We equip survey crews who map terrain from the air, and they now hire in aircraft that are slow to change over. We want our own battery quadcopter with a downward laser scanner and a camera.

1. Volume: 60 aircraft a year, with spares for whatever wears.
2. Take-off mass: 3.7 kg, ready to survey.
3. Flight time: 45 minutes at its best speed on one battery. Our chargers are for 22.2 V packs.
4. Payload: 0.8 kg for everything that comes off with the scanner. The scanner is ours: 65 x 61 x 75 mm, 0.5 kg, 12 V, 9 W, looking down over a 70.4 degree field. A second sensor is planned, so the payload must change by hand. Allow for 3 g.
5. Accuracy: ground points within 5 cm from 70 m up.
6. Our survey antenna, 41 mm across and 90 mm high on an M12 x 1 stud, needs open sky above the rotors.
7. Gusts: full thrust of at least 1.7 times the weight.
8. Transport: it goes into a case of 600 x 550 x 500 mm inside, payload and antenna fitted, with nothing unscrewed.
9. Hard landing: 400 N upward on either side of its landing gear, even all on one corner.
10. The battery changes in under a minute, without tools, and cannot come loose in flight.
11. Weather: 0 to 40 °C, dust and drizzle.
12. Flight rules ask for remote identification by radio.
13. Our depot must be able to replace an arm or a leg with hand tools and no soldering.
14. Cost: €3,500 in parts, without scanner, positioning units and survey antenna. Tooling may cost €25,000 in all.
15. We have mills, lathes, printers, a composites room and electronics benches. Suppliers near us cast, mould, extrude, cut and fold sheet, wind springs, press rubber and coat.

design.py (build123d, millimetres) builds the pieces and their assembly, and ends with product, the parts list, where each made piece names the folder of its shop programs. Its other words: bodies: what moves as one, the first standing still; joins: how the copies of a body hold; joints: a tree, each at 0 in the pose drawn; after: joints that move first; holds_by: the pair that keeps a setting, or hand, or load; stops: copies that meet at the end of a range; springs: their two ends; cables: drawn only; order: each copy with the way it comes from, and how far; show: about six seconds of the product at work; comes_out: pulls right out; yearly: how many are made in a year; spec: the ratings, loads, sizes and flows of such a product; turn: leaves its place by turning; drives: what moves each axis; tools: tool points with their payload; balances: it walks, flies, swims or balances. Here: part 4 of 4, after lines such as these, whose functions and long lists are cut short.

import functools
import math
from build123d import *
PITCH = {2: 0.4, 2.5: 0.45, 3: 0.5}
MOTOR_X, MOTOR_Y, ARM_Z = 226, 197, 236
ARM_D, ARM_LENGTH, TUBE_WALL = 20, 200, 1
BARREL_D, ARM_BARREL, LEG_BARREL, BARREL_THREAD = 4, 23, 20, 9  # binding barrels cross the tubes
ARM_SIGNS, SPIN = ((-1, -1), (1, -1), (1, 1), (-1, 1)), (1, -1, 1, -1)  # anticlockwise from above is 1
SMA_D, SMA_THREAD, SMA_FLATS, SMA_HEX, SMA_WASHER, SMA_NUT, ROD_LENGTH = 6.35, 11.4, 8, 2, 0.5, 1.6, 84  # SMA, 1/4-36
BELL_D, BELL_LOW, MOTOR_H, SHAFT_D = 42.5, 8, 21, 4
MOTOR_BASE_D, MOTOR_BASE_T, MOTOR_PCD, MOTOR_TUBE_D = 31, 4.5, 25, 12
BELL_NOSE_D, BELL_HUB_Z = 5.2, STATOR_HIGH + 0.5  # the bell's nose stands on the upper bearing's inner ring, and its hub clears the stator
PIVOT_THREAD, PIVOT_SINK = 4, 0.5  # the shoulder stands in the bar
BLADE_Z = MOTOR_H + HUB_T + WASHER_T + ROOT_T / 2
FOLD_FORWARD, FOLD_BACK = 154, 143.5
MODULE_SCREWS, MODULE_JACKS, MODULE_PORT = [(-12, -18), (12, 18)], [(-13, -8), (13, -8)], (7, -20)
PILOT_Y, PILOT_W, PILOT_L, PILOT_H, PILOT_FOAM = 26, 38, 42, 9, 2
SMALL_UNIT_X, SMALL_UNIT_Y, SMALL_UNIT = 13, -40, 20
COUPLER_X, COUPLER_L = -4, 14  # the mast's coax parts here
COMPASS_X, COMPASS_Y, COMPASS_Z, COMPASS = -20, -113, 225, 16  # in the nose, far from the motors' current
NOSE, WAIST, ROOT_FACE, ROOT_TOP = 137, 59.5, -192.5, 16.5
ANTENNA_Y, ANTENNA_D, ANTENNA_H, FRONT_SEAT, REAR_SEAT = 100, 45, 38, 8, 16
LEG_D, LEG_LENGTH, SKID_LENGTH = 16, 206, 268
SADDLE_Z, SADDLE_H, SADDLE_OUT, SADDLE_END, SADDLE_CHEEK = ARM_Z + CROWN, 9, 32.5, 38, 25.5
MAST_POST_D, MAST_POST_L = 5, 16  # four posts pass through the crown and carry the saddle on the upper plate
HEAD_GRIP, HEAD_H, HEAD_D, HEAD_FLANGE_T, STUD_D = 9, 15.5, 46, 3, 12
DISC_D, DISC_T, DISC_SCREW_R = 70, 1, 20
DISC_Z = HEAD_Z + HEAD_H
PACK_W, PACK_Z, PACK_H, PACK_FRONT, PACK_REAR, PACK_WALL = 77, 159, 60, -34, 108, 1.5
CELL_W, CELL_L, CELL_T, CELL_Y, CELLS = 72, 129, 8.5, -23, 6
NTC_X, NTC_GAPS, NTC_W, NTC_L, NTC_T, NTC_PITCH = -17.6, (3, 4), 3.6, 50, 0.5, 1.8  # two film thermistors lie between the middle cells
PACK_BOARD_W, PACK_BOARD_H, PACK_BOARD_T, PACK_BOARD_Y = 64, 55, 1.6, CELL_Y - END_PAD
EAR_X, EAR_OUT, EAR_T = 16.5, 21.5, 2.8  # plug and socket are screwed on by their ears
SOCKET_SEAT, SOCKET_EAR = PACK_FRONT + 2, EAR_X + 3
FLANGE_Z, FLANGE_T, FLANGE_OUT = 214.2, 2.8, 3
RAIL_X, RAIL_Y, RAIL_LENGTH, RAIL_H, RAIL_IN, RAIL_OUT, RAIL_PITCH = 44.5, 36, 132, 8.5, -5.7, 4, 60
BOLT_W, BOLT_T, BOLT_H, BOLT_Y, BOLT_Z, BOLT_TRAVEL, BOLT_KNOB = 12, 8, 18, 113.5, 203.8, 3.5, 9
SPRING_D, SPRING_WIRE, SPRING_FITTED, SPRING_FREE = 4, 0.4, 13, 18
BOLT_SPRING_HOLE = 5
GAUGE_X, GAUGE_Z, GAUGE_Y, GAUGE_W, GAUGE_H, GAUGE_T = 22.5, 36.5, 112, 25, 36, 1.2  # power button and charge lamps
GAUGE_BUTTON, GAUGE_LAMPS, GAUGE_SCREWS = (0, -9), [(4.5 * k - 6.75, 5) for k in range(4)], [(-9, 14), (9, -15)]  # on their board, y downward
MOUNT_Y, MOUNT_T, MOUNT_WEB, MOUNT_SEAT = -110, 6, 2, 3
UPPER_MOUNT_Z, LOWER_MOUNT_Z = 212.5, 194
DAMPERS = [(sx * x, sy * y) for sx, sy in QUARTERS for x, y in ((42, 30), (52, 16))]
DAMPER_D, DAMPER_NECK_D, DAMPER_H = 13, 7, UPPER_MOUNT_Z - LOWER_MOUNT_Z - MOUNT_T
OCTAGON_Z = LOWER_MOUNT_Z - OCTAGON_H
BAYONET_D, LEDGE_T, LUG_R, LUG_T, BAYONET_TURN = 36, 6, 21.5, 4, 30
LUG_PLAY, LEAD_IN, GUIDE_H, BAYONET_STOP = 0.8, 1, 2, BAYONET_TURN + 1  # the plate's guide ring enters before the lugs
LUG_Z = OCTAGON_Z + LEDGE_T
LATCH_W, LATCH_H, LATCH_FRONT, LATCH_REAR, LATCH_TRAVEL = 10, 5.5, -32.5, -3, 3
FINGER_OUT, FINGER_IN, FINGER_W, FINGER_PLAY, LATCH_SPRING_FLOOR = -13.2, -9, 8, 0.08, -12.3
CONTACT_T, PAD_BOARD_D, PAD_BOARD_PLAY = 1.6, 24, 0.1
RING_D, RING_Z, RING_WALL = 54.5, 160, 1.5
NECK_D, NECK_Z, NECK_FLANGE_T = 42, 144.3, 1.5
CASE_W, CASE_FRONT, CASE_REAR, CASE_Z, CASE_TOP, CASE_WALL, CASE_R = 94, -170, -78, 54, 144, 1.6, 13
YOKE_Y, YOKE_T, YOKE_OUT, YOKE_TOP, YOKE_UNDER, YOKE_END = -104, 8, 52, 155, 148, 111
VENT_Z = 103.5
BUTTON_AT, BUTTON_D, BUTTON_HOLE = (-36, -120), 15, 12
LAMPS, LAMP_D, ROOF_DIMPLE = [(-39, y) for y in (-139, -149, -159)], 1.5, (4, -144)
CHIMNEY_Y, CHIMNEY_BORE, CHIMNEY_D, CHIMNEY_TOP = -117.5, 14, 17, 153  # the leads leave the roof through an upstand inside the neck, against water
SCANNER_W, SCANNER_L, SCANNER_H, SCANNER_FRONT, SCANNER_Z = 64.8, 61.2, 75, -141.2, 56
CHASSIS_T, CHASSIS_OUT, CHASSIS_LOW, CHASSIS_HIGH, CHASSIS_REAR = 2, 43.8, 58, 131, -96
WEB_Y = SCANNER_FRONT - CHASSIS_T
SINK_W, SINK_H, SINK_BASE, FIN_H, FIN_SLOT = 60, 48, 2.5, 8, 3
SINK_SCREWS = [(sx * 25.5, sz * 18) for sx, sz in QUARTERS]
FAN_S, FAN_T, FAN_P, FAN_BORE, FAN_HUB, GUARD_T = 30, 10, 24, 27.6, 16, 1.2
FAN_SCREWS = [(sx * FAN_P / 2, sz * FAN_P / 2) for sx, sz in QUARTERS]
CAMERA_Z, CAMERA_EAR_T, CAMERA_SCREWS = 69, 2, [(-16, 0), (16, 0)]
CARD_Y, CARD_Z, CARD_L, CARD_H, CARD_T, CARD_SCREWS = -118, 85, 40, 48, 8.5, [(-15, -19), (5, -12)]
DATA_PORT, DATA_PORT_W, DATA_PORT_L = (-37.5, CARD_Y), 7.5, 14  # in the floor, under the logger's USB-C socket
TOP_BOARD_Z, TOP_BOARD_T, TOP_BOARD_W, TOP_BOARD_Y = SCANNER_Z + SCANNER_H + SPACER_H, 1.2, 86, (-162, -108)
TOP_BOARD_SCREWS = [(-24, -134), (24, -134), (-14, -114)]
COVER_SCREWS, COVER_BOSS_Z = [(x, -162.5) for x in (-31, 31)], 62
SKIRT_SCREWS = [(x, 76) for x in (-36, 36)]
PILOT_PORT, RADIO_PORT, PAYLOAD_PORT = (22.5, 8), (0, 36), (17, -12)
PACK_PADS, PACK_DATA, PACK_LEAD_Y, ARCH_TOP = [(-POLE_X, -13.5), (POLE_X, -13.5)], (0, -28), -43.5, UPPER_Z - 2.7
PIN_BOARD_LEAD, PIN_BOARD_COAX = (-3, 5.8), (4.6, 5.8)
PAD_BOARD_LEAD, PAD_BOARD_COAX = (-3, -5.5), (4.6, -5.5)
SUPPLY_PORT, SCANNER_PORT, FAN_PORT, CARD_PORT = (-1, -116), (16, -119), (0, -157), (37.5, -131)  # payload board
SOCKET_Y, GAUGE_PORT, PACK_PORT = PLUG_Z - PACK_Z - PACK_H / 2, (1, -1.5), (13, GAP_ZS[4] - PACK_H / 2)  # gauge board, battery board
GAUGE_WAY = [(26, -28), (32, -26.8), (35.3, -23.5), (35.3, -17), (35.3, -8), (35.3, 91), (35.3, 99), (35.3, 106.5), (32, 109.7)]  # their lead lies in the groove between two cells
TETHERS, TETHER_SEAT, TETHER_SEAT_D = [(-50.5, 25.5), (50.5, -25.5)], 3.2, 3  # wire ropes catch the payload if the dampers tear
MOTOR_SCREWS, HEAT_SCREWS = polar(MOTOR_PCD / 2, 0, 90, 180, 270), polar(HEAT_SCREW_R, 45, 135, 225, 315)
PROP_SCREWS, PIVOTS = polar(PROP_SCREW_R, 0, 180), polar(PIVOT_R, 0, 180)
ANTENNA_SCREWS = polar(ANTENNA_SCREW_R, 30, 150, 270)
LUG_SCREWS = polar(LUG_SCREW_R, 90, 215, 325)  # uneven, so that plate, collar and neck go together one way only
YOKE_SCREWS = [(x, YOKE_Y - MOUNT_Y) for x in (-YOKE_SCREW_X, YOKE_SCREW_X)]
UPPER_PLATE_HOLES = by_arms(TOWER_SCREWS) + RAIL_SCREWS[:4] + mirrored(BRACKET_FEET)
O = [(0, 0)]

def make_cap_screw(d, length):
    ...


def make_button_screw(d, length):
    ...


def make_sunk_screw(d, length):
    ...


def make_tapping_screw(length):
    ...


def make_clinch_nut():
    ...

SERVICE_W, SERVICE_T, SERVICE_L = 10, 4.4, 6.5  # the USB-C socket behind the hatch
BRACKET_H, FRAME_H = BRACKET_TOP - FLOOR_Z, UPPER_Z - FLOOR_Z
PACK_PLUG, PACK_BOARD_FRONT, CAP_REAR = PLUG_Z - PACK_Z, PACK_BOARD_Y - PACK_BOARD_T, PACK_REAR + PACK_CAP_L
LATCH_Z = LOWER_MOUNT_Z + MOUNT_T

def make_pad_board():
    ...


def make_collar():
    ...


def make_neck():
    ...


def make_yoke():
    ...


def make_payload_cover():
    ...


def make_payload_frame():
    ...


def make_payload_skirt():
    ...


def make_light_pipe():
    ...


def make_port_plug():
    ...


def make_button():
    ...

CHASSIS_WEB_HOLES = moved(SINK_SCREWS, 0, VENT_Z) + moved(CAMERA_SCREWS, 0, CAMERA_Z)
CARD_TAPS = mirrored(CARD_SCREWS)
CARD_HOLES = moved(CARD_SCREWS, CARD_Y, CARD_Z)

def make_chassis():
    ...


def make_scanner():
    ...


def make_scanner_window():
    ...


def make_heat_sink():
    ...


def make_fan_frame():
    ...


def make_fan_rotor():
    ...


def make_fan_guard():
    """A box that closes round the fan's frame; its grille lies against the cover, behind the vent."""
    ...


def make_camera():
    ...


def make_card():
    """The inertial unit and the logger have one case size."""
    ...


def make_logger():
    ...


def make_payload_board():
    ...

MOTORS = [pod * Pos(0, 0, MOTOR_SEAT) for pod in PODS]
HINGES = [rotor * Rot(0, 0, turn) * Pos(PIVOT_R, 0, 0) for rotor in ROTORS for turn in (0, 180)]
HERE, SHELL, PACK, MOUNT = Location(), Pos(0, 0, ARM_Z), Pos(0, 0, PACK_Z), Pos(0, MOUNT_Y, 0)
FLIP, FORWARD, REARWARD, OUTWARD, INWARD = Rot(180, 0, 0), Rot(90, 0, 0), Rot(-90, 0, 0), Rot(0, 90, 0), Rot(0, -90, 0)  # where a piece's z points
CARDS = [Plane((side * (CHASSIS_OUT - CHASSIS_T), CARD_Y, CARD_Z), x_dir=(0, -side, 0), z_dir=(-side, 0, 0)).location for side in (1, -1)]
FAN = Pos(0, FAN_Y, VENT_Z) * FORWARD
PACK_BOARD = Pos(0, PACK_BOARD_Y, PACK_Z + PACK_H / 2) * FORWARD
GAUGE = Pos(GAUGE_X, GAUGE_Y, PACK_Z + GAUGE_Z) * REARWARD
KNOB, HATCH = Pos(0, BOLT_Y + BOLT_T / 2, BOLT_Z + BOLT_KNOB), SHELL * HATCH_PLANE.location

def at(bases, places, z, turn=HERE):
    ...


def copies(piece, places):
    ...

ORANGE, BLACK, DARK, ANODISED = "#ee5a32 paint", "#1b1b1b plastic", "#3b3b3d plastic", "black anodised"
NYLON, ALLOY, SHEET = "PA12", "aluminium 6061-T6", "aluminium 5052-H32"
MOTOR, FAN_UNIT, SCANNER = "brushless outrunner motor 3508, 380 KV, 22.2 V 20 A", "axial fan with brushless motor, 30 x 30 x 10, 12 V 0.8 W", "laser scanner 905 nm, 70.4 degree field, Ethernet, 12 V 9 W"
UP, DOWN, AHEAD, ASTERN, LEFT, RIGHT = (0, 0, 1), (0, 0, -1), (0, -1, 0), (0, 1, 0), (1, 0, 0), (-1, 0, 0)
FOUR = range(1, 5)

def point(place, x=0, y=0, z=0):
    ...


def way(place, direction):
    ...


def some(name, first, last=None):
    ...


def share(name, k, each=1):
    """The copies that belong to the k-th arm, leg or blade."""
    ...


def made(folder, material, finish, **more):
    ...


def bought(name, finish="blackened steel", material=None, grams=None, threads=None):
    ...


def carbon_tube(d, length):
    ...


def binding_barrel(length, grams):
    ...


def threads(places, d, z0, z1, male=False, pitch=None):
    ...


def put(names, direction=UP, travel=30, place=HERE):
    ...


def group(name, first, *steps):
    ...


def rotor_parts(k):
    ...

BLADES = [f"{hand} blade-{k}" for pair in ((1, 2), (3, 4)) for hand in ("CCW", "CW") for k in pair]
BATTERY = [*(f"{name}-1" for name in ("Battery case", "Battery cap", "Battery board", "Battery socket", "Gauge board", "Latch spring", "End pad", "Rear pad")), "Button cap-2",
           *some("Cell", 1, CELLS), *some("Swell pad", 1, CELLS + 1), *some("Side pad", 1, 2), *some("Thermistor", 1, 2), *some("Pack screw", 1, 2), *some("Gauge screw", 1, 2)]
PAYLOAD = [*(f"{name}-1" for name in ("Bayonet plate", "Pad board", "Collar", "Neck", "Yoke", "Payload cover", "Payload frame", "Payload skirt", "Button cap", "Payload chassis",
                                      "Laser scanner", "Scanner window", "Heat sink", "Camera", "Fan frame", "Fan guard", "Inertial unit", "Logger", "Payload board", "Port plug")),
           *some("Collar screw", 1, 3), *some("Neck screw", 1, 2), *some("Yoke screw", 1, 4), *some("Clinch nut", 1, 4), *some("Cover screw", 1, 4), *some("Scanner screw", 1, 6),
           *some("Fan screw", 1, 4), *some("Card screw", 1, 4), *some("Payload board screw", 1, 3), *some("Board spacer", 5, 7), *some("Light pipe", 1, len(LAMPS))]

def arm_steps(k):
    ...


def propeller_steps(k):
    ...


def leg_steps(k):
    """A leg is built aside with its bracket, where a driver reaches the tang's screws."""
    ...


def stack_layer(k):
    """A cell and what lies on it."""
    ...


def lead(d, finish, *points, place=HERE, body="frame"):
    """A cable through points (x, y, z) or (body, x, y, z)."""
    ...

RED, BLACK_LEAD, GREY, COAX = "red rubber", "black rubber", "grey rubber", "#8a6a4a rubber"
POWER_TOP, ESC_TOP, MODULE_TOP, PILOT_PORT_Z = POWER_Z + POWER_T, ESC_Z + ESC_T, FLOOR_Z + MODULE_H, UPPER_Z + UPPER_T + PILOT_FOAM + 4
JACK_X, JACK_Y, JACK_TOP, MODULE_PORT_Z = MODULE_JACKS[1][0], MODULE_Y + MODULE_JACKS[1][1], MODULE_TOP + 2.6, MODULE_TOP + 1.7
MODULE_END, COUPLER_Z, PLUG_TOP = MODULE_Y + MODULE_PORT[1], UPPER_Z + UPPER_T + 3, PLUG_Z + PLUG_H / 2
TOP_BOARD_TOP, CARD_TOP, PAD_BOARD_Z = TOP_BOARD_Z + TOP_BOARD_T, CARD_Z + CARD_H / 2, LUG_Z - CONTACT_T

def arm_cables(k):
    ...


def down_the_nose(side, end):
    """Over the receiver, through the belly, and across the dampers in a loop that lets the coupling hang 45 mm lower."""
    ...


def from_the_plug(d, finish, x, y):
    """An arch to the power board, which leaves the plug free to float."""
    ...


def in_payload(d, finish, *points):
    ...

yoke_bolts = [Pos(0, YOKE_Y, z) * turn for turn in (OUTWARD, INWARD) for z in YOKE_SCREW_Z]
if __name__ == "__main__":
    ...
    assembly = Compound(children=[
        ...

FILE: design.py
        MOUNT * Pos(0, 0, LUG_Z - CONTACT_T) * make_pad_board(),  # Pad board-1
        MOUNT * Pos(0, 0, RING_Z) * make_collar(),  # Collar-1
        MOUNT * Pos(0, 0, NECK_Z) * make_neck(),  # Neck-1
        *copies(make_button_screw(2.5, 30), at(MOUNT, LUG_SCREWS, LUG_Z + LUG_T)),  # Collar screw
        Pos(0, YOKE_Y, 0) * make_yoke(),  # Yoke-1
        *copies(make_cap_screw(3, 12), at(MOUNT, YOKE_SCREWS, YOKE_UNDER, FLIP)),  # Neck screw
        *copies(make_sunk_screw(3, 12), at(yoke_bolts, O, YOKE_OUT)),  # Yoke screw
        *copies(make_clinch_nut(), at(yoke_bolts, O, CHASSIS_OUT - CHASSIS_T, FLIP)),  # Clinch nut
        make_payload_cover(),  # Payload cover-1
        make_payload_frame(),  # Payload frame-1
        make_payload_skirt(),  # Payload skirt-1
        *copies(make_tapping_screw(9.5), at(HERE, COVER_SCREWS, COVER_BOSS_Z - 3, FLIP) + [Pos(x, CASE_REAR, z) * REARWARD for x, z in SKIRT_SCREWS]),  # Cover screw
        *copies(make_button(), [Pos(*BUTTON_AT, CASE_TOP), GAUGE * Pos(*GAUGE_BUTTON, CAP_REAR - GAUGE_Y)]),  # Button cap
        *copies(make_light_pipe(), at(HERE, LAMPS, CASE_TOP)),  # Light pipe
        Pos(*DATA_PORT, CASE_Z) * make_port_plug(),  # Port plug-1
        make_chassis(),  # Payload chassis-1
        make_scanner(),  # Laser scanner-1
        make_scanner_window(),  # Scanner window-1
        Pos(0, WEB_Y, VENT_Z) * FORWARD * make_heat_sink(),  # Heat sink-1
        Pos(0, WEB_Y, CAMERA_Z) * make_camera(),  # Camera-1
        *copies(make_button_screw(3, 10), at(Pos(0, WEB_Y, VENT_Z) * FORWARD, SINK_SCREWS, SINK_BASE) + at(Pos(0, WEB_Y, CAMERA_Z) * FORWARD, CAMERA_SCREWS, CAMERA_EAR_T)),  # Scanner screw
        FAN * make_fan_frame(),  # Fan frame-1
        FAN * make_fan_rotor(),  # Fan rotor-1
        FAN * make_fan_guard(),  # Fan guard-1
        *copies(make_button_screw(3, 16), at(FAN, FAN_SCREWS, FAN_T + GUARD_T)),  # Fan screw
        CARDS[0] * make_card(),  # Inertial unit-1
        CARDS[1] * make_logger(),  # Logger-1
        *copies(make_button_screw(2.5, 6), [Pos(side * CHASSIS_OUT, y, z) * turn for side, turn in ((1, OUTWARD), (-1, INWARD)) for y, z in CARD_HOLES]),  # Card screw
        Pos(0, 0, TOP_BOARD_Z) * make_payload_board(),  # Payload board-1
        *copies(make_button_screw(3, 8), at(HERE, TOP_BOARD_SCREWS, TOP_BOARD_Z + TOP_BOARD_T)),  # Payload board screw
    ])

product = {
    "name": "LiDAR mapping quadcopter",
    "yearly": 60,
    "balances": True,
    "pieces": {
        "Lower plate": made("lower_plate", ALLOY, ANODISED),
        "Upper plate": made("upper_plate", ALLOY, ANODISED),
        "Lower clamp": made("lower_clamp", ALLOY, ANODISED),
        "Upper clamp": made("upper_clamp", ALLOY, ANODISED),
        "Power board": made("power_board", "FR4", "green plastic"),
        "Top shell": made("top_shell", NYLON, ORANGE),
        "Bottom shell": made("bottom_shell", NYLON, ORANGE),
        "Hatch": made("hatch", NYLON, DARK),
        "Mast saddle": made("saddle", ALLOY, ANODISED),
        "Mast foot": made("mast_foot", ALLOY, ANODISED),
        "Mast tube": made("mast_tube", ALLOY, ANODISED),
        "Mast head": made("mast_head", ALLOY, ANODISED),
        "Ground disc": made("ground_disc", SHEET, "aluminium"),
        "Motor pod": made("pod", NYLON, DARK),
        "Heat plate": made("heat_plate", ALLOY, ANODISED),
        "Speed controller board": made("esc_board", "FR4", "green plastic"),
        "Light board": made("light_board", "FR4", "white plastic"),
        "Front lens": made("front_lens", "PETG", "clear"),
        "Rear lens": made("rear_lens", "PETG", "clear"),
        "Hub bar": made("hub_bar", ALLOY, ANODISED),
        "Hub strap": made("hub_strap", ALLOY, ANODISED),
        "CCW blade": made("ccw_blade", "PA6-GF30", "#606062 plastic"),
        "CW blade": made("cw_blade", "PA6-GF30", "#606062 plastic"),
        "Leg bracket": made("leg_bracket", ALLOY, ANODISED),
        "Leg socket": made("leg_socket", ALLOY, ANODISED),
        "T-joint": made("tee", ALLOY, "dark grey anodised"),
        "Skid cap": made("skid_cap", "rubber EPDM", "#3b3b3d rubber"),
        "Battery rail": made("rail", "acetal (POM)", BLACK),
        "Battery keeper": made("keeper", SHEET, ANODISED),
        "Battery case": made("battery_case", NYLON, BLACK),
        "Battery cap": made("battery_cap", NYLON, BLACK),
        "Battery board": made("battery_board", "FR4", "green plastic"),
        "Gauge board": made("gauge_board", "FR4", "green plastic"),
        "Battery bolt": made("battery_bolt", "acetal (POM)", BLACK),
        "Bolt knob": made("bolt_knob", NYLON, BLACK),
        "Latch spring": made("spring", "stainless steel 304", "stainless steel"),
        "Upper damper bracket": made("upper_mount", ALLOY, ANODISED),
        "Lower damper bracket": made("lower_mount", ALLOY, ANODISED),
        "Damper": made("damper", "silicone", "black rubber"),
        "Coupling socket": made("octagon", ALLOY, ANODISED),
        "Payload latch": made("latch", ALLOY, "dark grey anodised"),
        "Latch housing": made("latch_housing", NYLON, BLACK),
        "Pin board": made("pin_board", "FR4", "black plastic"),
        "Bayonet plate": made("bayonet_plate", ALLOY, ANODISED),
        "Pad board": made("pad_board", "FR4", "black plastic"),
        "Collar": made("collar", ALLOY, ANODISED),
        "Neck": made("neck", ALLOY, ANODISED),
        "Yoke": made("yoke", ALLOY, ANODISED),
        "Payload cover": made("payload_cover", NYLON, ORANGE),
        "Payload frame": made("payload_frame", NYLON, BLACK),
        "Payload skirt": made("payload_skirt", NYLON, ORANGE),
        "Button cap": made("button", "silicone", "black rubber"),
        "Payload chassis": made("chassis", SHEET, ANODISED),
        "Heat sink": made("heat_sink", ALLOY, ANODISED),
        "Fan guard": made("fan_guard", NYLON, BLACK),
        "Payload board": made("payload_board", "FR4", "green plastic"),

        "Motor base": bought(MOTOR, "black anodised", "aluminium 7075", 8, threads(MOTOR_SCREWS, 3, 0, MOTOR_BASE_T)),
        "Motor stator": bought(MOTOR, "blackened steel", "electrical steel", 26),
        "Motor winding": bought(MOTOR, "#c9962c paint", "copper", 22),
        "Motor bearing outer ring": bought(MOTOR, "steel", "bearing steel", 0.7),
        "Motor bearing inner ring": bought(MOTOR, "steel", "bearing steel", 0.3),
        "Motor shaft": bought(MOTOR, "steel", "stainless steel 420", 2.3),
        "Motor circlip": bought(MOTOR, "blackened steel", "spring steel", 0.06),
        "Motor bell": bought(MOTOR, "#77787b paint", "aluminium 7075", 8, threads(PROP_SCREWS, 3, MOTOR_H, BELL_HUB_Z)),
        "Motor flux ring": bought(MOTOR, "aluminium", "steel", 15),
        "Motor magnets": bought(MOTOR, "nickel", "neodymium", 14),
        "Arm tube": carbon_tube(ARM_D, ARM_LENGTH),
        "Leg tube": carbon_tube(LEG_D, LEG_LENGTH),
        "Skid tube": carbon_tube(LEG_D, SKID_LENGTH),
        "Cell": bought(f"lithium polymer pouch cell 3.7 V, 12 Ah, {CELL_T} x {CELL_W} x {CELL_L}, with solder tabs", "aluminium", "lithium polymer", 180),
        "Swell pad": bought("soft foam pad 1 mm, self-adhesive, cut to order", "black rubber", "foam", 0.8),
        "Side pad": bought("foam pad 1.5 mm with a gliding film, self-adhesive", "black rubber", "foam", 0.9),
        "Rear pad": bought("soft foam pad 3 mm, self-adhesive", "black rubber", "foam", 0.5),
        "Thermistor": bought("film thermistor NTC 10k, B 3435, insulated, 3.6 x 50 x 0.5", "#c9962c plastic", "PET", 0.1),
        "End pad": bought("insulating foam pad 2 mm, self-adhesive", "black rubber", "foam", 0.4),
        "Battery plug": bought("battery plug 90 A, anti-spark, two poles and two signal pins, for floating panel mounting, with leads", "yellow plastic", "PA6", 18),
        "Battery socket": bought("battery socket 90 A, anti-spark, two poles and two signal pins, flanged, for boards", "yellow plastic", "PA6", 8, [
            {"male": False, "d": 2.5, "pitch": PITCH[2.5], "from": [x, SOCKET_SEAT, 0], "to": [x, SOCKET_SEAT + EAR_T, 0]} for x in (-EAR_X, EAR_X)]),
        "Service socket": bought("USB-C socket, moulded on its lead", BLACK, "PBT", 1.5),
        "Coax coupler": bought("MMCX coupler, jack to jack, in a self-adhesive clip", "gold", "brass", 1.2),
        "Flight controller": bought("flight controller module with gyros, accelerometers and barometer, 5 V 2 W", "grey anodised", "aluminium", 28),
        "Damping pad": bought("damping foam pad 2 mm, self-adhesive", "black rubber", "foam", 0.6),
        "Compass": bought("compass module, 5 V, self-adhesive", BLACK, "ABS", 4),
        "Remote ID module": bought("remote identification module, 5 V, self-adhesive", BLACK, "ABS", 4),
        "GNSS receiver": bought("dual-antenna GNSS receiver module, 5 V 1 W", "aluminium", "aluminium", 22, threads(MODULE_SCREWS, 2.5, 0, 5.5)),
        "Radio": bought("control and telemetry radio module 2.4 GHz, 12 V 4 W", "aluminium", "aluminium", 26, threads(MODULE_SCREWS, 2.5, 0, 5.5)),
        "Short antenna": bought("helical GNSS antenna 45 x 38", BLACK, "ABS", 22, threads(ANTENNA_SCREWS, 2.5, 0, 6)),
        "Mast antenna": bought("survey GNSS antenna 41 x 90 with M12 x 1 stud", BLACK, "ABS", 45, threads(O, STUD_D, 0, -7, True, 1)),
        "Antenna jack": bought("SMA bulkhead jack, long thread", "gold", "brass", 2.8, threads(O, SMA_D, 0, -SMA_THREAD, True, 0.706)),
        "Jack washer": bought("bulkhead washer 6.5 x 10 x 0.5", "blackened steel", "stainless steel 304", 0.2),
        "Jack nut": bought("bulkhead nut 1/4-36, 8 across flats, 1.6 high", "gold", "brass", 0.3, threads(O, SMA_D, 0, SMA_NUT, False, 0.706)),
        "Rod antenna": bought("rod antenna 2.4 GHz, SMA", BLACK, "ABS", 7, threads(O, SMA_D, 0, -7.5, False, 0.706)),
        "Gap pad": bought("thermal gap pad 4 x 25, 6 W/mK, 0.5 thick when pressed", "grey rubber", "silicone", 0.15),
        "Lead seal": bought("neutral-cure silicone sealant", "grey rubber", "silicone", 0.15),  # the heat plate is bedded in it too
        "Spring pins": bought("spring pin connector, 12 poles, 2.54 pitch, 3 A", "gold", "brass", 1.5),
        "Laser scanner": bought(SCANNER, "grey anodised", "aluminium", 490, threads(TOP_BOARD_SCREWS, 3, SCANNER_Z + SCANNER_H, SCANNER_Z + SCANNER_H - 6) + [
            {"male": False, "d": 3, "pitch": PITCH[3], "from": [x, SCANNER_FRONT, z], "to": [x, SCANNER_FRONT + 7, z]} for x, z in CHASSIS_WEB_HOLES]),
        "Scanner window": bought(SCANNER, "#20303a plastic", "glass", 8),
        "Camera": bought("colour camera module 8 MP, USB, 5 V", BLACK, "ABS", 12),
        "Inertial unit": bought("GNSS-inertial module, 12 V 3 W", "aluminium", "aluminium", 30, threads(CARD_TAPS, 2.5, 0, 5.5)),
        "Logger": bought("logging computer module with storage, Ethernet, USB and a USB-C socket, 5 V 4 W", "aluminium", "aluminium", 28, threads(CARD_TAPS, 2.5, 0, 5.5)),
        "Fan frame": bought(FAN_UNIT, BLACK, "PBT-GF30", 5.2),
        "Fan rotor": bought(FAN_UNIT, BLACK, "PBT-GF30", 3.6),

        "Tether stop": bought("swaged stop sleeve for 1 mm wire rope, 2.8 x 3", "copper", "copper", 0.15),
        "Standoff": bought("aluminium round spacer M3 x 20, threaded, outside 6", "aluminium", "aluminium", 1.2, threads(O, 3, 0, FRAME_H)),
        "Mast post": bought("aluminium round spacer M2.5 x 16, threaded, outside 5", "aluminium", "aluminium", 0.65, threads(O, 2.5, 0, MAST_POST_L)),
        "Board spacer": bought("round spacer M3 x 3, bore 3.2, outside 6, nylon", "white plastic", "PA6", 0.07),
        "Pod spacer": bought("round spacer M2.5 x 5, bore 2.7, outside 5, nylon", "white plastic", "PA6", 0.08),
        "Blade washer": bought("ptfe washer 4.3 x 9 x 0.5", "white plastic", "PTFE", 0.05),
        "Wave washer": bought("wave spring washer 4.3 x 9 x 0.2, free height 1.2, 20 N/mm", "stainless steel", "stainless spring steel 301", 0.08),
        "Pivot screw": bought("shoulder screw 4 x 8, M3 x 4, with locking patch", "blackened steel", "alloy steel 12.9", 1.4, threads(O, 3, 0, -PIVOT_THREAD, True)),
        "Plug screw": bought("shoulder screw 4 x 3, M3 x 4, low head 9", "stainless steel", "stainless steel 304", 1.4, threads(O, 3, 0, -4, True)),
        "Plug bush": bought("silicone sleeve 4 x 6.4 x 2.8", "black rubber", "silicone", 0.07),
        "Mast grommet": bought("rubber grommet for a 10 hole in 4 thick, bore 6", "black rubber", "rubber EPDM", 0.4),
        "Light pipe": bought("light pipe 1.5 x 7, clear", "clear", "PC", 0.02),
        "Port plug": bought("silicone blanking plug for a hole 7.5 x 14", "black rubber", "silicone", 0.4),
        "Arm barrel": binding_barrel(ARM_BARREL, 2),
        "Leg barrel": binding_barrel(LEG_BARREL, 1.7),
        "Arm dowel": bought("ISO2338 3x6", "steel"),
        **{name: bought(f"ISO7380 M{size}") for name, size in {
            "Clamp screw": "3x10", "Clamp foot screw": "3x6", "Plate screw": "3x8", "Power board screw": "3x12", "Module screw": "2.5x6", "Antenna screw": "2.5x6", "Pod screw": "3x8", "Motor screw": "3x6",
            "Bracket screw": "3x8", "Tang screw": "3x20", "Leg screw": "3x8", "Rail screw": "3x20", "Socket screw": "3x8", "Collar screw": "2.5x30", "Scanner screw": "3x10",
            "Fan screw": "3x16", "Card screw": "2.5x6", "Payload board screw": "3x8", "Heat plate screw": "2.5x6", "Post screw": "2.5x6"}.items()},
        **{name: bought(f"ISO4762 M{size}") for name, size in {
            "Saddle screw": "2.5x6", "Foot screw": "2x8", "Hub screw": "3x5", "Mount screw": "3x12", "Housing screw": "2.5x8", "Pin board screw": "2x6", "Neck screw": "3x12"}.items()},
        **{name: bought(f"ISO10642 M{size}") for name, size in {"Shell screw": "2.5x8", "Tab screw": "2.5x10", "Keeper screw": "2.5x8", "Yoke screw": "3x12", "Pack screw": "2.5x5", "Knob screw": "3x12"}.items()},
        "Mast screw": bought("ISO7380 M3x5", "stainless steel"),
        "Disc screw": bought("ISO4762 M2.5x4", "stainless steel"),
        "Lens screw": bought("TAPPING 2.2x19", "stainless steel"),
        "Cover screw": bought("TAPPING 2.2x9.5"),
        "Gauge screw": bought("TAPPING 2.2x6.5"),
        "Power board nut": bought("ISO10511 M3"),
        "Plate nut": bought("CLINCH M3", "zinc steel"),
        "Clinch nut": bought("CLINCH M3", "zinc steel"),
        "Keeper insert": bought("INSERT M2.5x4", "brass"),
        "Pod insert": bought("INSERT M2.5x4", "brass"),
        "Nose insert": bought("INSERT M3x4", "brass"),
        "Plug insert": bought("INSERT M3x4", "brass"),
    },
    "bodies": {
        "frame": ["Lower plate-1"],
        **{f"rotor {k}": rotor_parts(k) + share("Hub bar", k) + share("Hub strap", k) + [copy for name in ("Hub screw", "Blade washer", "Wave washer", "Pivot screw") for copy in share(name, k, 2)] for k in FOUR},
        **{f"blade {k}": [blade] for k, blade in enumerate(BLADES, 1)},
        "payload": PAYLOAD,
        "payload latch": ["Payload latch-1"],
        "fan": ["Fan rotor-1"],
        "battery": BATTERY,
        "battery bolt": ["Battery bolt-1", "Bolt knob-1", "Knob screw-1"],
    },
    "joins": [
        *[[f"{half} clamp-{k}", f"Arm tube-{k}", "clamp"] for k in FOUR for half in ("Lower", "Upper")],
        *[[f"Motor pod-{k}", f"Arm tube-{k}", "glue"] for k in FOUR],
        *[[f"{sleeve}-{k}", f"{tube}-{k}", "glue"] for k in (1, 2) for sleeve, tube in (("T-joint", "Skid tube"), ("T-joint", "Leg tube"), ("Leg socket", "Leg tube"))],
        *[[dowel, "Lower plate-1", "press"] for dowel in some("Arm dowel", 1, 4)],
        *[[f"Lead seal-{k}", f"Heat plate-{k}", "glue"] for k in FOUR],
        # Pads, the coupler and the two small modules stick by adhesive tape
        *[[f"Gap pad-{k}", f"Heat plate-{k}", "glue"] for k in FOUR],
        *[[f"Skid cap-{k}", f"Skid tube-{(k + 1) // 2}", "press"] for k in FOUR],
        *[[damper, f"{which} damper bracket-1", "snap"] for damper in some("Damper", 1, len(DAMPERS)) for which in ("Upper", "Lower")],
        # The inserts are knurled and sunk in hot
        *[[insert, "Bottom shell-1", "press"] for insert in some("Nose insert", 1, 2) + some("Keeper insert", 1, 2) + some("Plug insert", 1, 2)],
        *[[insert, f"Motor pod-{k}", "press"] for k in FOUR for insert in share("Pod insert", k, 4)],
        *[[nut, "Lower plate-1", "press"] for nut in some("Plate nut", 1, 4)],
        *[[nut, "Payload chassis-1", "press"] for nut in some("Clinch nut", 1, 4)],
        *[[cell, "Battery board-1", "solder"] for cell in some("Cell", 1, CELLS)],
        *[[f"Swell pad-{pad}", f"Cell-{k}", "glue"] for k in range(1, CELLS + 1) for pad in (k, k + 1)],
        *[[pad, cell, "glue"] for pad in some("Side pad", 1, 2) for cell in some("Cell", 1, CELLS)],
        *[[f"Thermistor-{k}", other, how] for k, gap in enumerate(NTC_GAPS, 1) for other, how in ((f"Cell-{gap}", "glue"), ("Battery board-1", "solder"))],
        *[[pipe, "Payload cover-1", "glue"] for pipe in some("Light pipe", 1, len(LAMPS))],
        *[[unit, "Upper plate-1", "glue"] for unit in ("Damping pad-1", "Remote ID module-1", "Coax coupler-1")],
        ["Compass-1", "Bottom shell-1", "glue"], ["Service socket-1", "Top shell-1", "glue"], ["Button cap-2", "Battery cap-1", "snap"], ["Port plug-1", "Payload frame-1", "snap"],
        ["Flight controller-1", "Damping pad-1", "glue"], ["Hatch-1", "Top shell-1", "snap"], ["Mast grommet-1", "Mast saddle-1", "snap"], ["Button cap-1", "Payload cover-1", "snap"],
        ["Battery socket-1", "Battery board-1", "solder"], ["Spring pins-1", "Pin board-1", "solder"],
        ["Pad board-1", "Collar-1", "glue"], ["Battery cap-1", "Battery case-1", "glue"], ["End pad-1", "Battery board-1", "glue"], ["Rear pad-1", "Cell-2", "glue"],
    ],
    "joints": [
        *[{"name": f"rotor {k}", "type": "hinge", "on": "frame", "moves": f"rotor {k}", "at": point(motor, z=MOTOR_H / 2), "axis": way(motor, UP)} for k, motor in enumerate(MOTORS, 1)],
        *[{"name": f"blade {k}", "type": "hinge", "on": f"rotor {(k + 1) // 2}", "moves": f"blade {k}", "at": point(hinge, z=BLADE_Z), "axis": way(hinge, (0, 0, SPIN[(k - 1) // 2])),
           "range": [-FOLD_BACK, FOLD_FORWARD], "holds_by": [f"Wave washer-{k}", BLADES[k - 1]]} for k, hinge in enumerate(HINGES, 1)],
        {"name": "payload latch", "type": "slide", "on": "frame", "moves": "payload latch", "at": point(MOUNT, 0, FINGER_OUT, LATCH_Z + LATCH_H / 2), "axis": ASTERN, "range": [0, LATCH_TRAVEL]},
        {"name": "bayonet", "type": "hinge", "on": "frame", "moves": "payload", "at": point(MOUNT, z=LUG_Z), "axis": UP, "range": [0, BAYONET_STOP],
         "after": {"payload latch": LATCH_TRAVEL}, "holds_by": ["Payload latch-1", "Bayonet plate-1"]},
        {"name": "fan", "type": "hinge", "on": "payload", "moves": "fan", "at": point(FAN, z=FAN_T / 2), "axis": AHEAD},
        {"name": "battery", "type": "slide", "on": "frame", "moves": "battery", "at": [0, RAIL_Y, FLANGE_Z], "axis": ASTERN, "range": [0, NOSE - PACK_FRONT], "comes_out": True,
         "after": {"battery bolt": BOLT_TRAVEL}, "holds_by": ["Battery bolt-1", "Battery keeper-1"]},
        {"name": "battery bolt", "type": "slide", "on": "battery", "moves": "battery bolt", "at": [0, BOLT_Y, BOLT_Z + BOLT_KNOB], "axis": DOWN, "range": [0, BOLT_TRAVEL]},
    ],
    "stops": [
        *[{"joint": f"blade {k}", "at": end, "between": [blade, other]} for k, blade in enumerate(BLADES, 1)
          for end, other in ((-FOLD_BACK, f"Hub bar-{(k + 1) // 2}"), (FOLD_FORWARD, BLADES[k if k % 2 else k - 2]))],
        *[{"joint": "bayonet", "at": end, "between": ["Bayonet plate-1", "Coupling socket-1"]} for end in (0, BAYONET_STOP)],
        *[{"joint": "payload latch", "at": end, "between": ["Payload latch-1", other]} for end, other in ((0, "Bayonet plate-1"), (LATCH_TRAVEL, "Lower damper bracket-1"))],
        *[{"joint": "battery bolt", "at": end, "between": ["Bolt knob-1", "Battery cap-1"]} for end in (0, BOLT_TRAVEL)],
        {"joint": "battery", "at": 0, "between": ["Battery cap-1", "Battery rail-1"]},
    ],
    "springs": [
        {"copy": "Latch spring-1", "from": ["battery", [0, BOLT_Y, BOLT_Z + BOLT_SPRING_HOLE - SPRING_FITTED]], "to": ["battery bolt", [0, BOLT_Y, BOLT_Z + BOLT_SPRING_HOLE]]},
        {"copy": "Latch spring-2", "from": ["payload latch", point(MOUNT, 0, LATCH_SPRING_FLOOR, LATCH_Z + LATCH_H / 2)], "to": ["frame", point(MOUNT, 0, LATCH_SPRING_FLOOR + SPRING_FITTED, LATCH_Z + LATCH_H / 2)]},
    ],
    "drives": [
        *[{"joint": f"rotor {k}", "by": [f"Motor stator-{k}", f"Motor magnets-{k}"], "rated": 0.3, "peak": 0.45, "speed": 39000} for k in FOUR],
        {"joint": "fan", "by": ["Fan frame-1", "Fan rotor-1"], "rated": 0.0005, "peak": 0.001, "speed": 51000},
    ],
    # Rails. 22.2 V from the pack, 80 A fuse, 19 A in hover and 72 A at full thrust: battery board, socket and plug, a 10 AWG pair to the power board's shunt, then an XT30 plug and a
    # 16 AWG pair (20 A) to each speed controller, whose three phase leads drive its motor. 12 V 2 A from the power board: radio, and lights (a quick fuse for each arm, then in its signal cable).
    # 12 V 3 A from a second converter there, for the payload alone: 2.5 A fuse, then through the spring pins to the payload board: scanner, inertial unit, fan.
    # 5 V 3 A from the power board: flight controller, and from it compass, receiver and identification.
    # 5 V 2 A from the payload board: logger, and from it the camera. The throttle signals pass from the flight controller through the power board into the signal cables; the pack's voltage,
    # its current and, from the plug's signal pins, its charge and alarms come back the same way. The scanner reaches the logger by Ethernet, the camera by USB.
    # No brakes or encoders. The button on the battery's cap wakes the pack and, held, switches it on or off, which cuts the drives; the speed controllers also stop when their signal is lost.
    "cables": [
        *[cable for k in FOUR for cable in arm_cables(k)],
        *[from_the_plug(5, colour, *pad) for colour, pad in zip((RED, BLACK_LEAD), PACK_PADS)],
        from_the_plug(1.4, GREY, *PACK_DATA),
        lead(1.6, GREY, point(PACK_BOARD, PACK_PORT[0] + 3, PACK_PORT[1], PACK_BOARD_T + 1.5), *[(x, y, PACK_Z + PACK_H / 2 + PACK_PORT[1]) for x, y in GAUGE_WAY],
             point(GAUGE, GAUGE_PORT[0] + 3, GAUGE_PORT[1], -1.5), body="battery"),
        lead(2.2, GREY, (PILOT_W / 2, PILOT_Y - 11, PILOT_PORT_Z), (26, 14.5, 250), (29, 12, 245.5), (26.5, 8, 237.5), (*PILOT_PORT, POWER_TOP)),
        lead(1.8, GREY, (PILOT_W / 2, PILOT_Y, PILOT_PORT_Z), (25.5, 24, 251.5), (29.5, 22, 245.5), (27.5, 24, 238.5), (20, 35, 237), (11.5, 45.5, 237), (MODULE_PORT[0] + 2, MODULE_END, MODULE_PORT_Z)),
        lead(2.2, GREY, (-PILOT_W / 2, PILOT_Y - 11, PILOT_PORT_Z), (-26, 14.5, 250), (-30, 11, 244.5), (-29, 2, 240), (-22, -20, 239), (-12, -43, 237), (-MODULE_PORT[0], -MODULE_END, MODULE_PORT_Z)),
        lead(1.6, GREY, (SMALL_UNIT_X, PILOT_Y - PILOT_L / 2, PILOT_PORT_Z - 1), (SMALL_UNIT_X, SMALL_UNIT_Y + SMALL_UNIT / 2, PILOT_PORT_Z - 2)),
        lead(1.6, GREY, (-SMALL_UNIT_X, PILOT_Y - PILOT_L / 2, PILOT_PORT_Z - 1), (-SMALL_UNIT_X, -30, 250), (-16, -55, 248.5), (-19, -70, 239), (COMPASS_X, -92, 233),
             (COMPASS_X, COMPASS_Y + COMPASS / 2, COMPASS_Z + 3)),
        lead(1.8, RED, (*RADIO_PORT, POWER_TOP), (0.5, 36, 236.5), (2, 40.5, 240.5), (4.5, 48, 238.5), (MODULE_PORT[0] - 2, MODULE_END, MODULE_PORT_Z)),
        lead(2.4, BLACK_LEAD, (*PAYLOAD_PORT, POWER_TOP), (17, -12.5, 234.5), (16.5, -15, 239.5), (16, -20, 242.5), (15, -26, 243), (12, -42, 241.5), (2, -58, 239), *down_the_nose(-1, PIN_BOARD_LEAD)),
        # The top shell's four leads lie in loops, so that it lifts 80 mm and they are unplugged there
        lead(1.1, COAX, (0, -ANTENNA_Y, ARM_Z + FRONT_SEAT - 4), (0, -99, 237), (1.5, -94, 235), (9, -86.5, 235), (17, -94, 235), (18, -110, 234), (27, -116, 233), (34, -104, 233),
             (28, -82, 237), (19, -68, 237), (JACK_X, -JACK_Y, JACK_TOP)),
        lead(1.1, COAX, (0, ANTENNA_Y, ARM_Z + REAR_SEAT - 4), (0, 100.5, 244), (3, 107, 239), (14, 116, 237), (28, 104, 238), (20, 86, 240), (2, 76, 240), (-11, 52, 242), (-13, 0, 242.5),
             (-13, -50, 242), (-JACK_X, -59, 237.5), (-JACK_X, -JACK_Y, JACK_TOP)),
        lead(1.8, COAX, (0, 0, DISC_Z + DISC_T - 5), (0, 0, SADDLE_Z + 12), (0, 0, SADDLE_Z - 1), (5, -1.5, 256), (18, -4, 256), (26, -14, 256), (17, -23, 256), (2, -14.5, 256), (-13.5, -3.5, 256), (-20.5, -12, 255),
             (-13, -21.5, 254.5), (-5.5, -26.5, 251.5), (COUPLER_X, SMALL_UNIT_Y + COUPLER_L / 2, COUPLER_Z)),
        lead(1.6, GREY, point(HATCH, z=-SERVICE_L - 0.2), (-35, -1, 250), (-28.5, -8.5, 251.5), (-31.5, -23, 250), (-24, -30.5, 254), (-18, -21, 259), (-29, -8.5, 258.5), (-32, 12, 256), (-28, 24, 254),
             (-PILOT_W / 2, PILOT_Y, PILOT_PORT_Z)),
        lead(1.8, COAX, (COUPLER_X, SMALL_UNIT_Y - COUPLER_L / 2, COUPLER_Z), (-3.5, -55, 248.5), (1, -65, 243), *down_the_nose(1, PIN_BOARD_COAX)),
        *[lead(1, "stainless steel", (x, y, UPPER_MOUNT_Z + MOUNT_T), (x, y, UPPER_MOUNT_Z), (0.96 * x, 0.94 * y, LATCH_Z + DAMPER_H / 2), (x, y, LATCH_Z), (x, y, LOWER_MOUNT_Z), place=MOUNT) for x, y in TETHERS],
        # Supply lead and coax each lie in a loop inside the collar: 50 mm to spare, so that the pad board is plugged on in the open
        in_payload(2.4, BLACK_LEAD, point(MOUNT, *PAD_BOARD_LEAD, PAD_BOARD_Z), (-1.5, -117.5, 176), (7, -117, 166.5), (11.5, -106.5, 164.5), (3.5, -98, 168.5), (-9, -105, 169), (-7.5, -115.5, 159.5),
                   (-2.5, CHIMNEY_Y, 152.5), (*SUPPLY_PORT, 142), (*SUPPLY_PORT, TOP_BOARD_TOP)),
        in_payload(1.8, COAX, point(MOUNT, *PAD_BOARD_COAX, PAD_BOARD_Z), (6.5, -115.5, 177), (11, -114.5, 173), (20, -107, 172), (17, -98, 168.5), (8, -99.5, 164.5), (4, -109, 162), (2, -113.5, 154),
                   (1, -113.5, 146), (6, -111.5, 139.5), (29, -107, 139), (37, -104, 131), (CARD_PORT[0], -104, CARD_TOP)),
        in_payload(2.2, GREY, (SCANNER_PORT[0], SCANNER_PORT[1] + 3, TOP_BOARD_TOP + 2), (15.5, -109, TOP_BOARD_TOP + 1.4), (15, -105.8, TOP_BOARD_TOP + 0.7)),
        *[in_payload(2.2, GREY, (side * CARD_PORT[0], CARD_PORT[1], TOP_BOARD_Z), (side * CARD_PORT[0], CARD_PORT[1], CARD_TOP)) for side in (1, -1)],
        in_payload(1.4, RED, (*FAN_PORT, TOP_BOARD_Z), (*FAN_PORT, VENT_Z + FAN_S / 2)),
        in_payload(3, GREY, (8, -100, 134.5), (-24, -100, 136), (-33.5, -100, 132.5), (-38, -100.5, 123), (-37, -101, CARD_TOP)),  # Ethernet
        in_payload(2.2, GREY, (-12, -153, 67), (-25, -153, 67), (-33, -148.5, 66.5), (-35.2, -142, 66), (-35.6, CARD_Y - CARD_L / 2, 66)),  # USB
    ],
    "tools": [{"on": "Coupling socket-1", "at": point(MOUNT, z=OCTAGON_Z), "payload_kg": 0.8}],
    "order": [
        {"put": ["Lower plate-1"]}, put(some("Plate nut", 1, 4)), put(some("Arm dowel", 1, 4)), put(some("Lower clamp", 1, 4)), put(some("Clamp foot screw", 1, 16), DOWN),
        *[step for k in FOUR for step in (arm_steps(k), put(f"@arm {k}"))],
        put(some("Upper clamp", 1, 4)), put(some("Clamp screw", 1, 16)),
        *leg_steps(1), *leg_steps(2), put(some("Bracket screw", 1, 4), DOWN),
        put(some("Board spacer", 1, 4)), put("Power board-1", UP, 60),
        put(some("Power board screw", 1, 4), DOWN), put(some("Power board nut", 1, 4)),
        put(["GNSS receiver-1", "Radio-1"]), put(some("Module screw", 1, 4), DOWN),
        group("belly", "Bottom shell-1", put(some("Nose insert", 1, 2)), put(some("Keeper insert", 1, 2), DOWN), put("Compass-1"),
              put(some("Plug insert", 1, 2), ASTERN), group("plug", "Battery plug-1", put(some("Plug bush", 1, 2), ASTERN)), put("@plug", ASTERN), put(some("Plug screw", 1, 2), ASTERN)),
        put("@belly", DOWN, 50),
        put(some("Battery rail", 1, 2), DOWN), put(some("Standoff", 1, 4)), put(some("Rail screw", 1, 6), DOWN),
        group("deck", "Upper plate-1", put(some("Mast post", 1, 4)), put(some("Post screw", 1, 4), DOWN)),
        put("@deck"), put(some("Plate screw", 1, len(UPPER_PLATE_HOLES))), put(["Damping pad-1", "Remote ID module-1", "Coax coupler-1"]), put("Flight controller-1"),
        group("top", "Top shell-1", put("Service socket-1", UP, 15, HATCH), put("Hatch-1", UP, 15, HATCH), put(some("Short antenna", 1, 2)), put(some("Antenna screw", 1, 6), DOWN)),
        put("@top", UP, 50), put(some("Shell screw", 1, 8) + some("Tab screw", 1, 4)),

        group("mast", "Mast saddle-1", put("Mast grommet-1"), put("Mast foot-1"), put(some("Foot screw", 1, 4)), put("Mast tube-1"), put("Mast head-1"), put(some("Mast screw", 1, 2), AHEAD, 15),
              put("Ground disc-1"), put(some("Disc screw", 1, 3))),
        # The mast's coax stands out of the crown, and is threaded up the mast to its antenna
        put("@mast"), put(some("Saddle screw", 1, 4)), put("Mast antenna-1"),
        group("payload", "Payload chassis-1", put(some("Clinch nut", 1, 2), RIGHT, 10), put(some("Clinch nut", 3, 4), LEFT, 10),
              put("Inertial unit-1", RIGHT, 15), put("Logger-1", LEFT, 15), put(some("Card screw", 1, 2), LEFT, 15), put(some("Card screw", 3, 4), RIGHT, 15),
              put(["Laser scanner-1", "Scanner window-1"], ASTERN, 60), put(["Heat sink-1", "Camera-1"], AHEAD), put(some("Scanner screw", 1, 6), AHEAD),
              put(["Fan frame-1", "Fan rotor-1"], AHEAD), put("Fan guard-1", AHEAD), put(some("Fan screw", 1, 4), AHEAD),
              put(some("Board spacer", 5, 7)), put("Payload board-1"), put(some("Payload board screw", 1, 3)),
              put("Payload frame-1", DOWN, 110), put("Port plug-1", DOWN, 10), put("Payload skirt-1", (0, 0.8, -0.6), 90), put(some("Cover screw", 3, 4), ASTERN),
              # Supply lead and coax are plugged in below, and their upper ends threaded through cover, neck and collar; the pad board is plugged on above the collar
              group("cover", "Payload cover-1", put("Button cap-1"), put(some("Light pipe", 1, len(LAMPS)))), put("@cover", UP, 100), put(some("Cover screw", 1, 2), DOWN),
              group("hanger", "Neck-1", put("Yoke-1", DOWN), put(some("Neck screw", 1, 2), DOWN)),
              put("@hanger", UP, 50), put(some("Yoke screw", 1, 2), LEFT), put(some("Yoke screw", 3, 4), RIGHT),
              put("Collar-1"), put("Pad board-1"), put("Bayonet plate-1"), put(some("Collar screw", 1, 3), UP, 40)),
        group("coupling", "Lower damper bracket-1", group("pins", "Pin board-1", put("Spring pins-1", DOWN)), put("@pins", DOWN), put(some("Pin board screw", 1, 2), DOWN),
              put("Coupling socket-1", DOWN), put(some("Socket screw", 1, 3)),
              {**put("@payload", DOWN, 20), "turn": {"at": point(MOUNT), "axis": UP, "angle": BAYONET_TURN}},
              put("Payload latch-1"), put("Latch spring-2", ASTERN, 15), put("Latch housing-1"), put(some("Housing screw", 1, 4))),
        group("mount", "Upper damper bracket-1", put(some("Damper", 1, len(DAMPERS)), DOWN), put(some("Tether stop", 1, 2))), put("@mount", DOWN), put(some("Mount screw", 1, 4), DOWN),
        # The two leads out of the nose are plugged into the pin board while the coupling hangs below, and fold into the gap as its dampers are buttoned in
        put("@coupling", DOWN), put(some("Tether stop", 3, 4), DOWN),
        *[step for k in FOUR for step in propeller_steps(k)],
        group("battery", "Battery case-1",
              group("cells", "Battery board-1", put("Battery socket-1", AHEAD), put("End pad-1", ASTERN),
                    group("stack", "Swell pad-1", *[put(copy) for k in range(1, CELLS + 1) for copy in stack_layer(k)],
                          put("Side pad-1", LEFT), put("Side pad-2", RIGHT), put("Rear pad-1", ASTERN)), put("@stack", ASTERN, 20)),
              put("@cells", ASTERN, 150), put(some("Pack screw", 1, 2), AHEAD),
              group("cap", "Battery cap-1", put("Button cap-2", ASTERN), put("Gauge board-1", AHEAD), put(some("Gauge screw", 1, 2), AHEAD),
                    put("Latch spring-1"), put("Battery bolt-1"), put("Bolt knob-1", ASTERN), put("Knob screw-1", ASTERN)), put("@cap", ASTERN)),
        put("@battery", ASTERN, 180), put("Battery keeper-1", ASTERN), put(some("Keeper screw", 1, 2), DOWN),
    ],
    "show": [
        {"move": {f"blade {k}": -100 for k in range(1, 9)}, "seconds": 0.8},
        {"light": True, "seconds": 0.3},
        {"move": {**{f"blade {k}": 0 for k in range(1, 9)}, **{f"rotor {k}": 180 * spin for k, spin in zip(FOUR, SPIN)}}, "seconds": 1},
        {"move": {**{f"rotor {k}": 1800 * spin for k, spin in zip(FOUR, SPIN)}, "fan": 2160}, "seconds": 3, "steady": True},
        {"move": {"payload latch": LATCH_TRAVEL, "battery bolt": BOLT_TRAVEL}, "seconds": 0.3},
        {"move": {"bayonet": BAYONET_TURN, "battery": 80}, "seconds": 0.7},
        {"move": {"bayonet": 0, "battery": 0}, "seconds": 0.7},
    ],
    "spec": {"grams": 3700, "volts": 22.2, "run_hours": 0.75,
             "loads": [*[{"on": f"Motor base-{k}", "newtons": 19, "way": UP} for k in FOUR],  # full thrust
                       *[{"on": f"Skid tube-{k}", "newtons": 400, "way": UP} for k in (1, 2)],  # a hard landing
                       {"on": "Yoke-1", "newtons": 24, "way": DOWN}]},  # the payload at 3 g
}
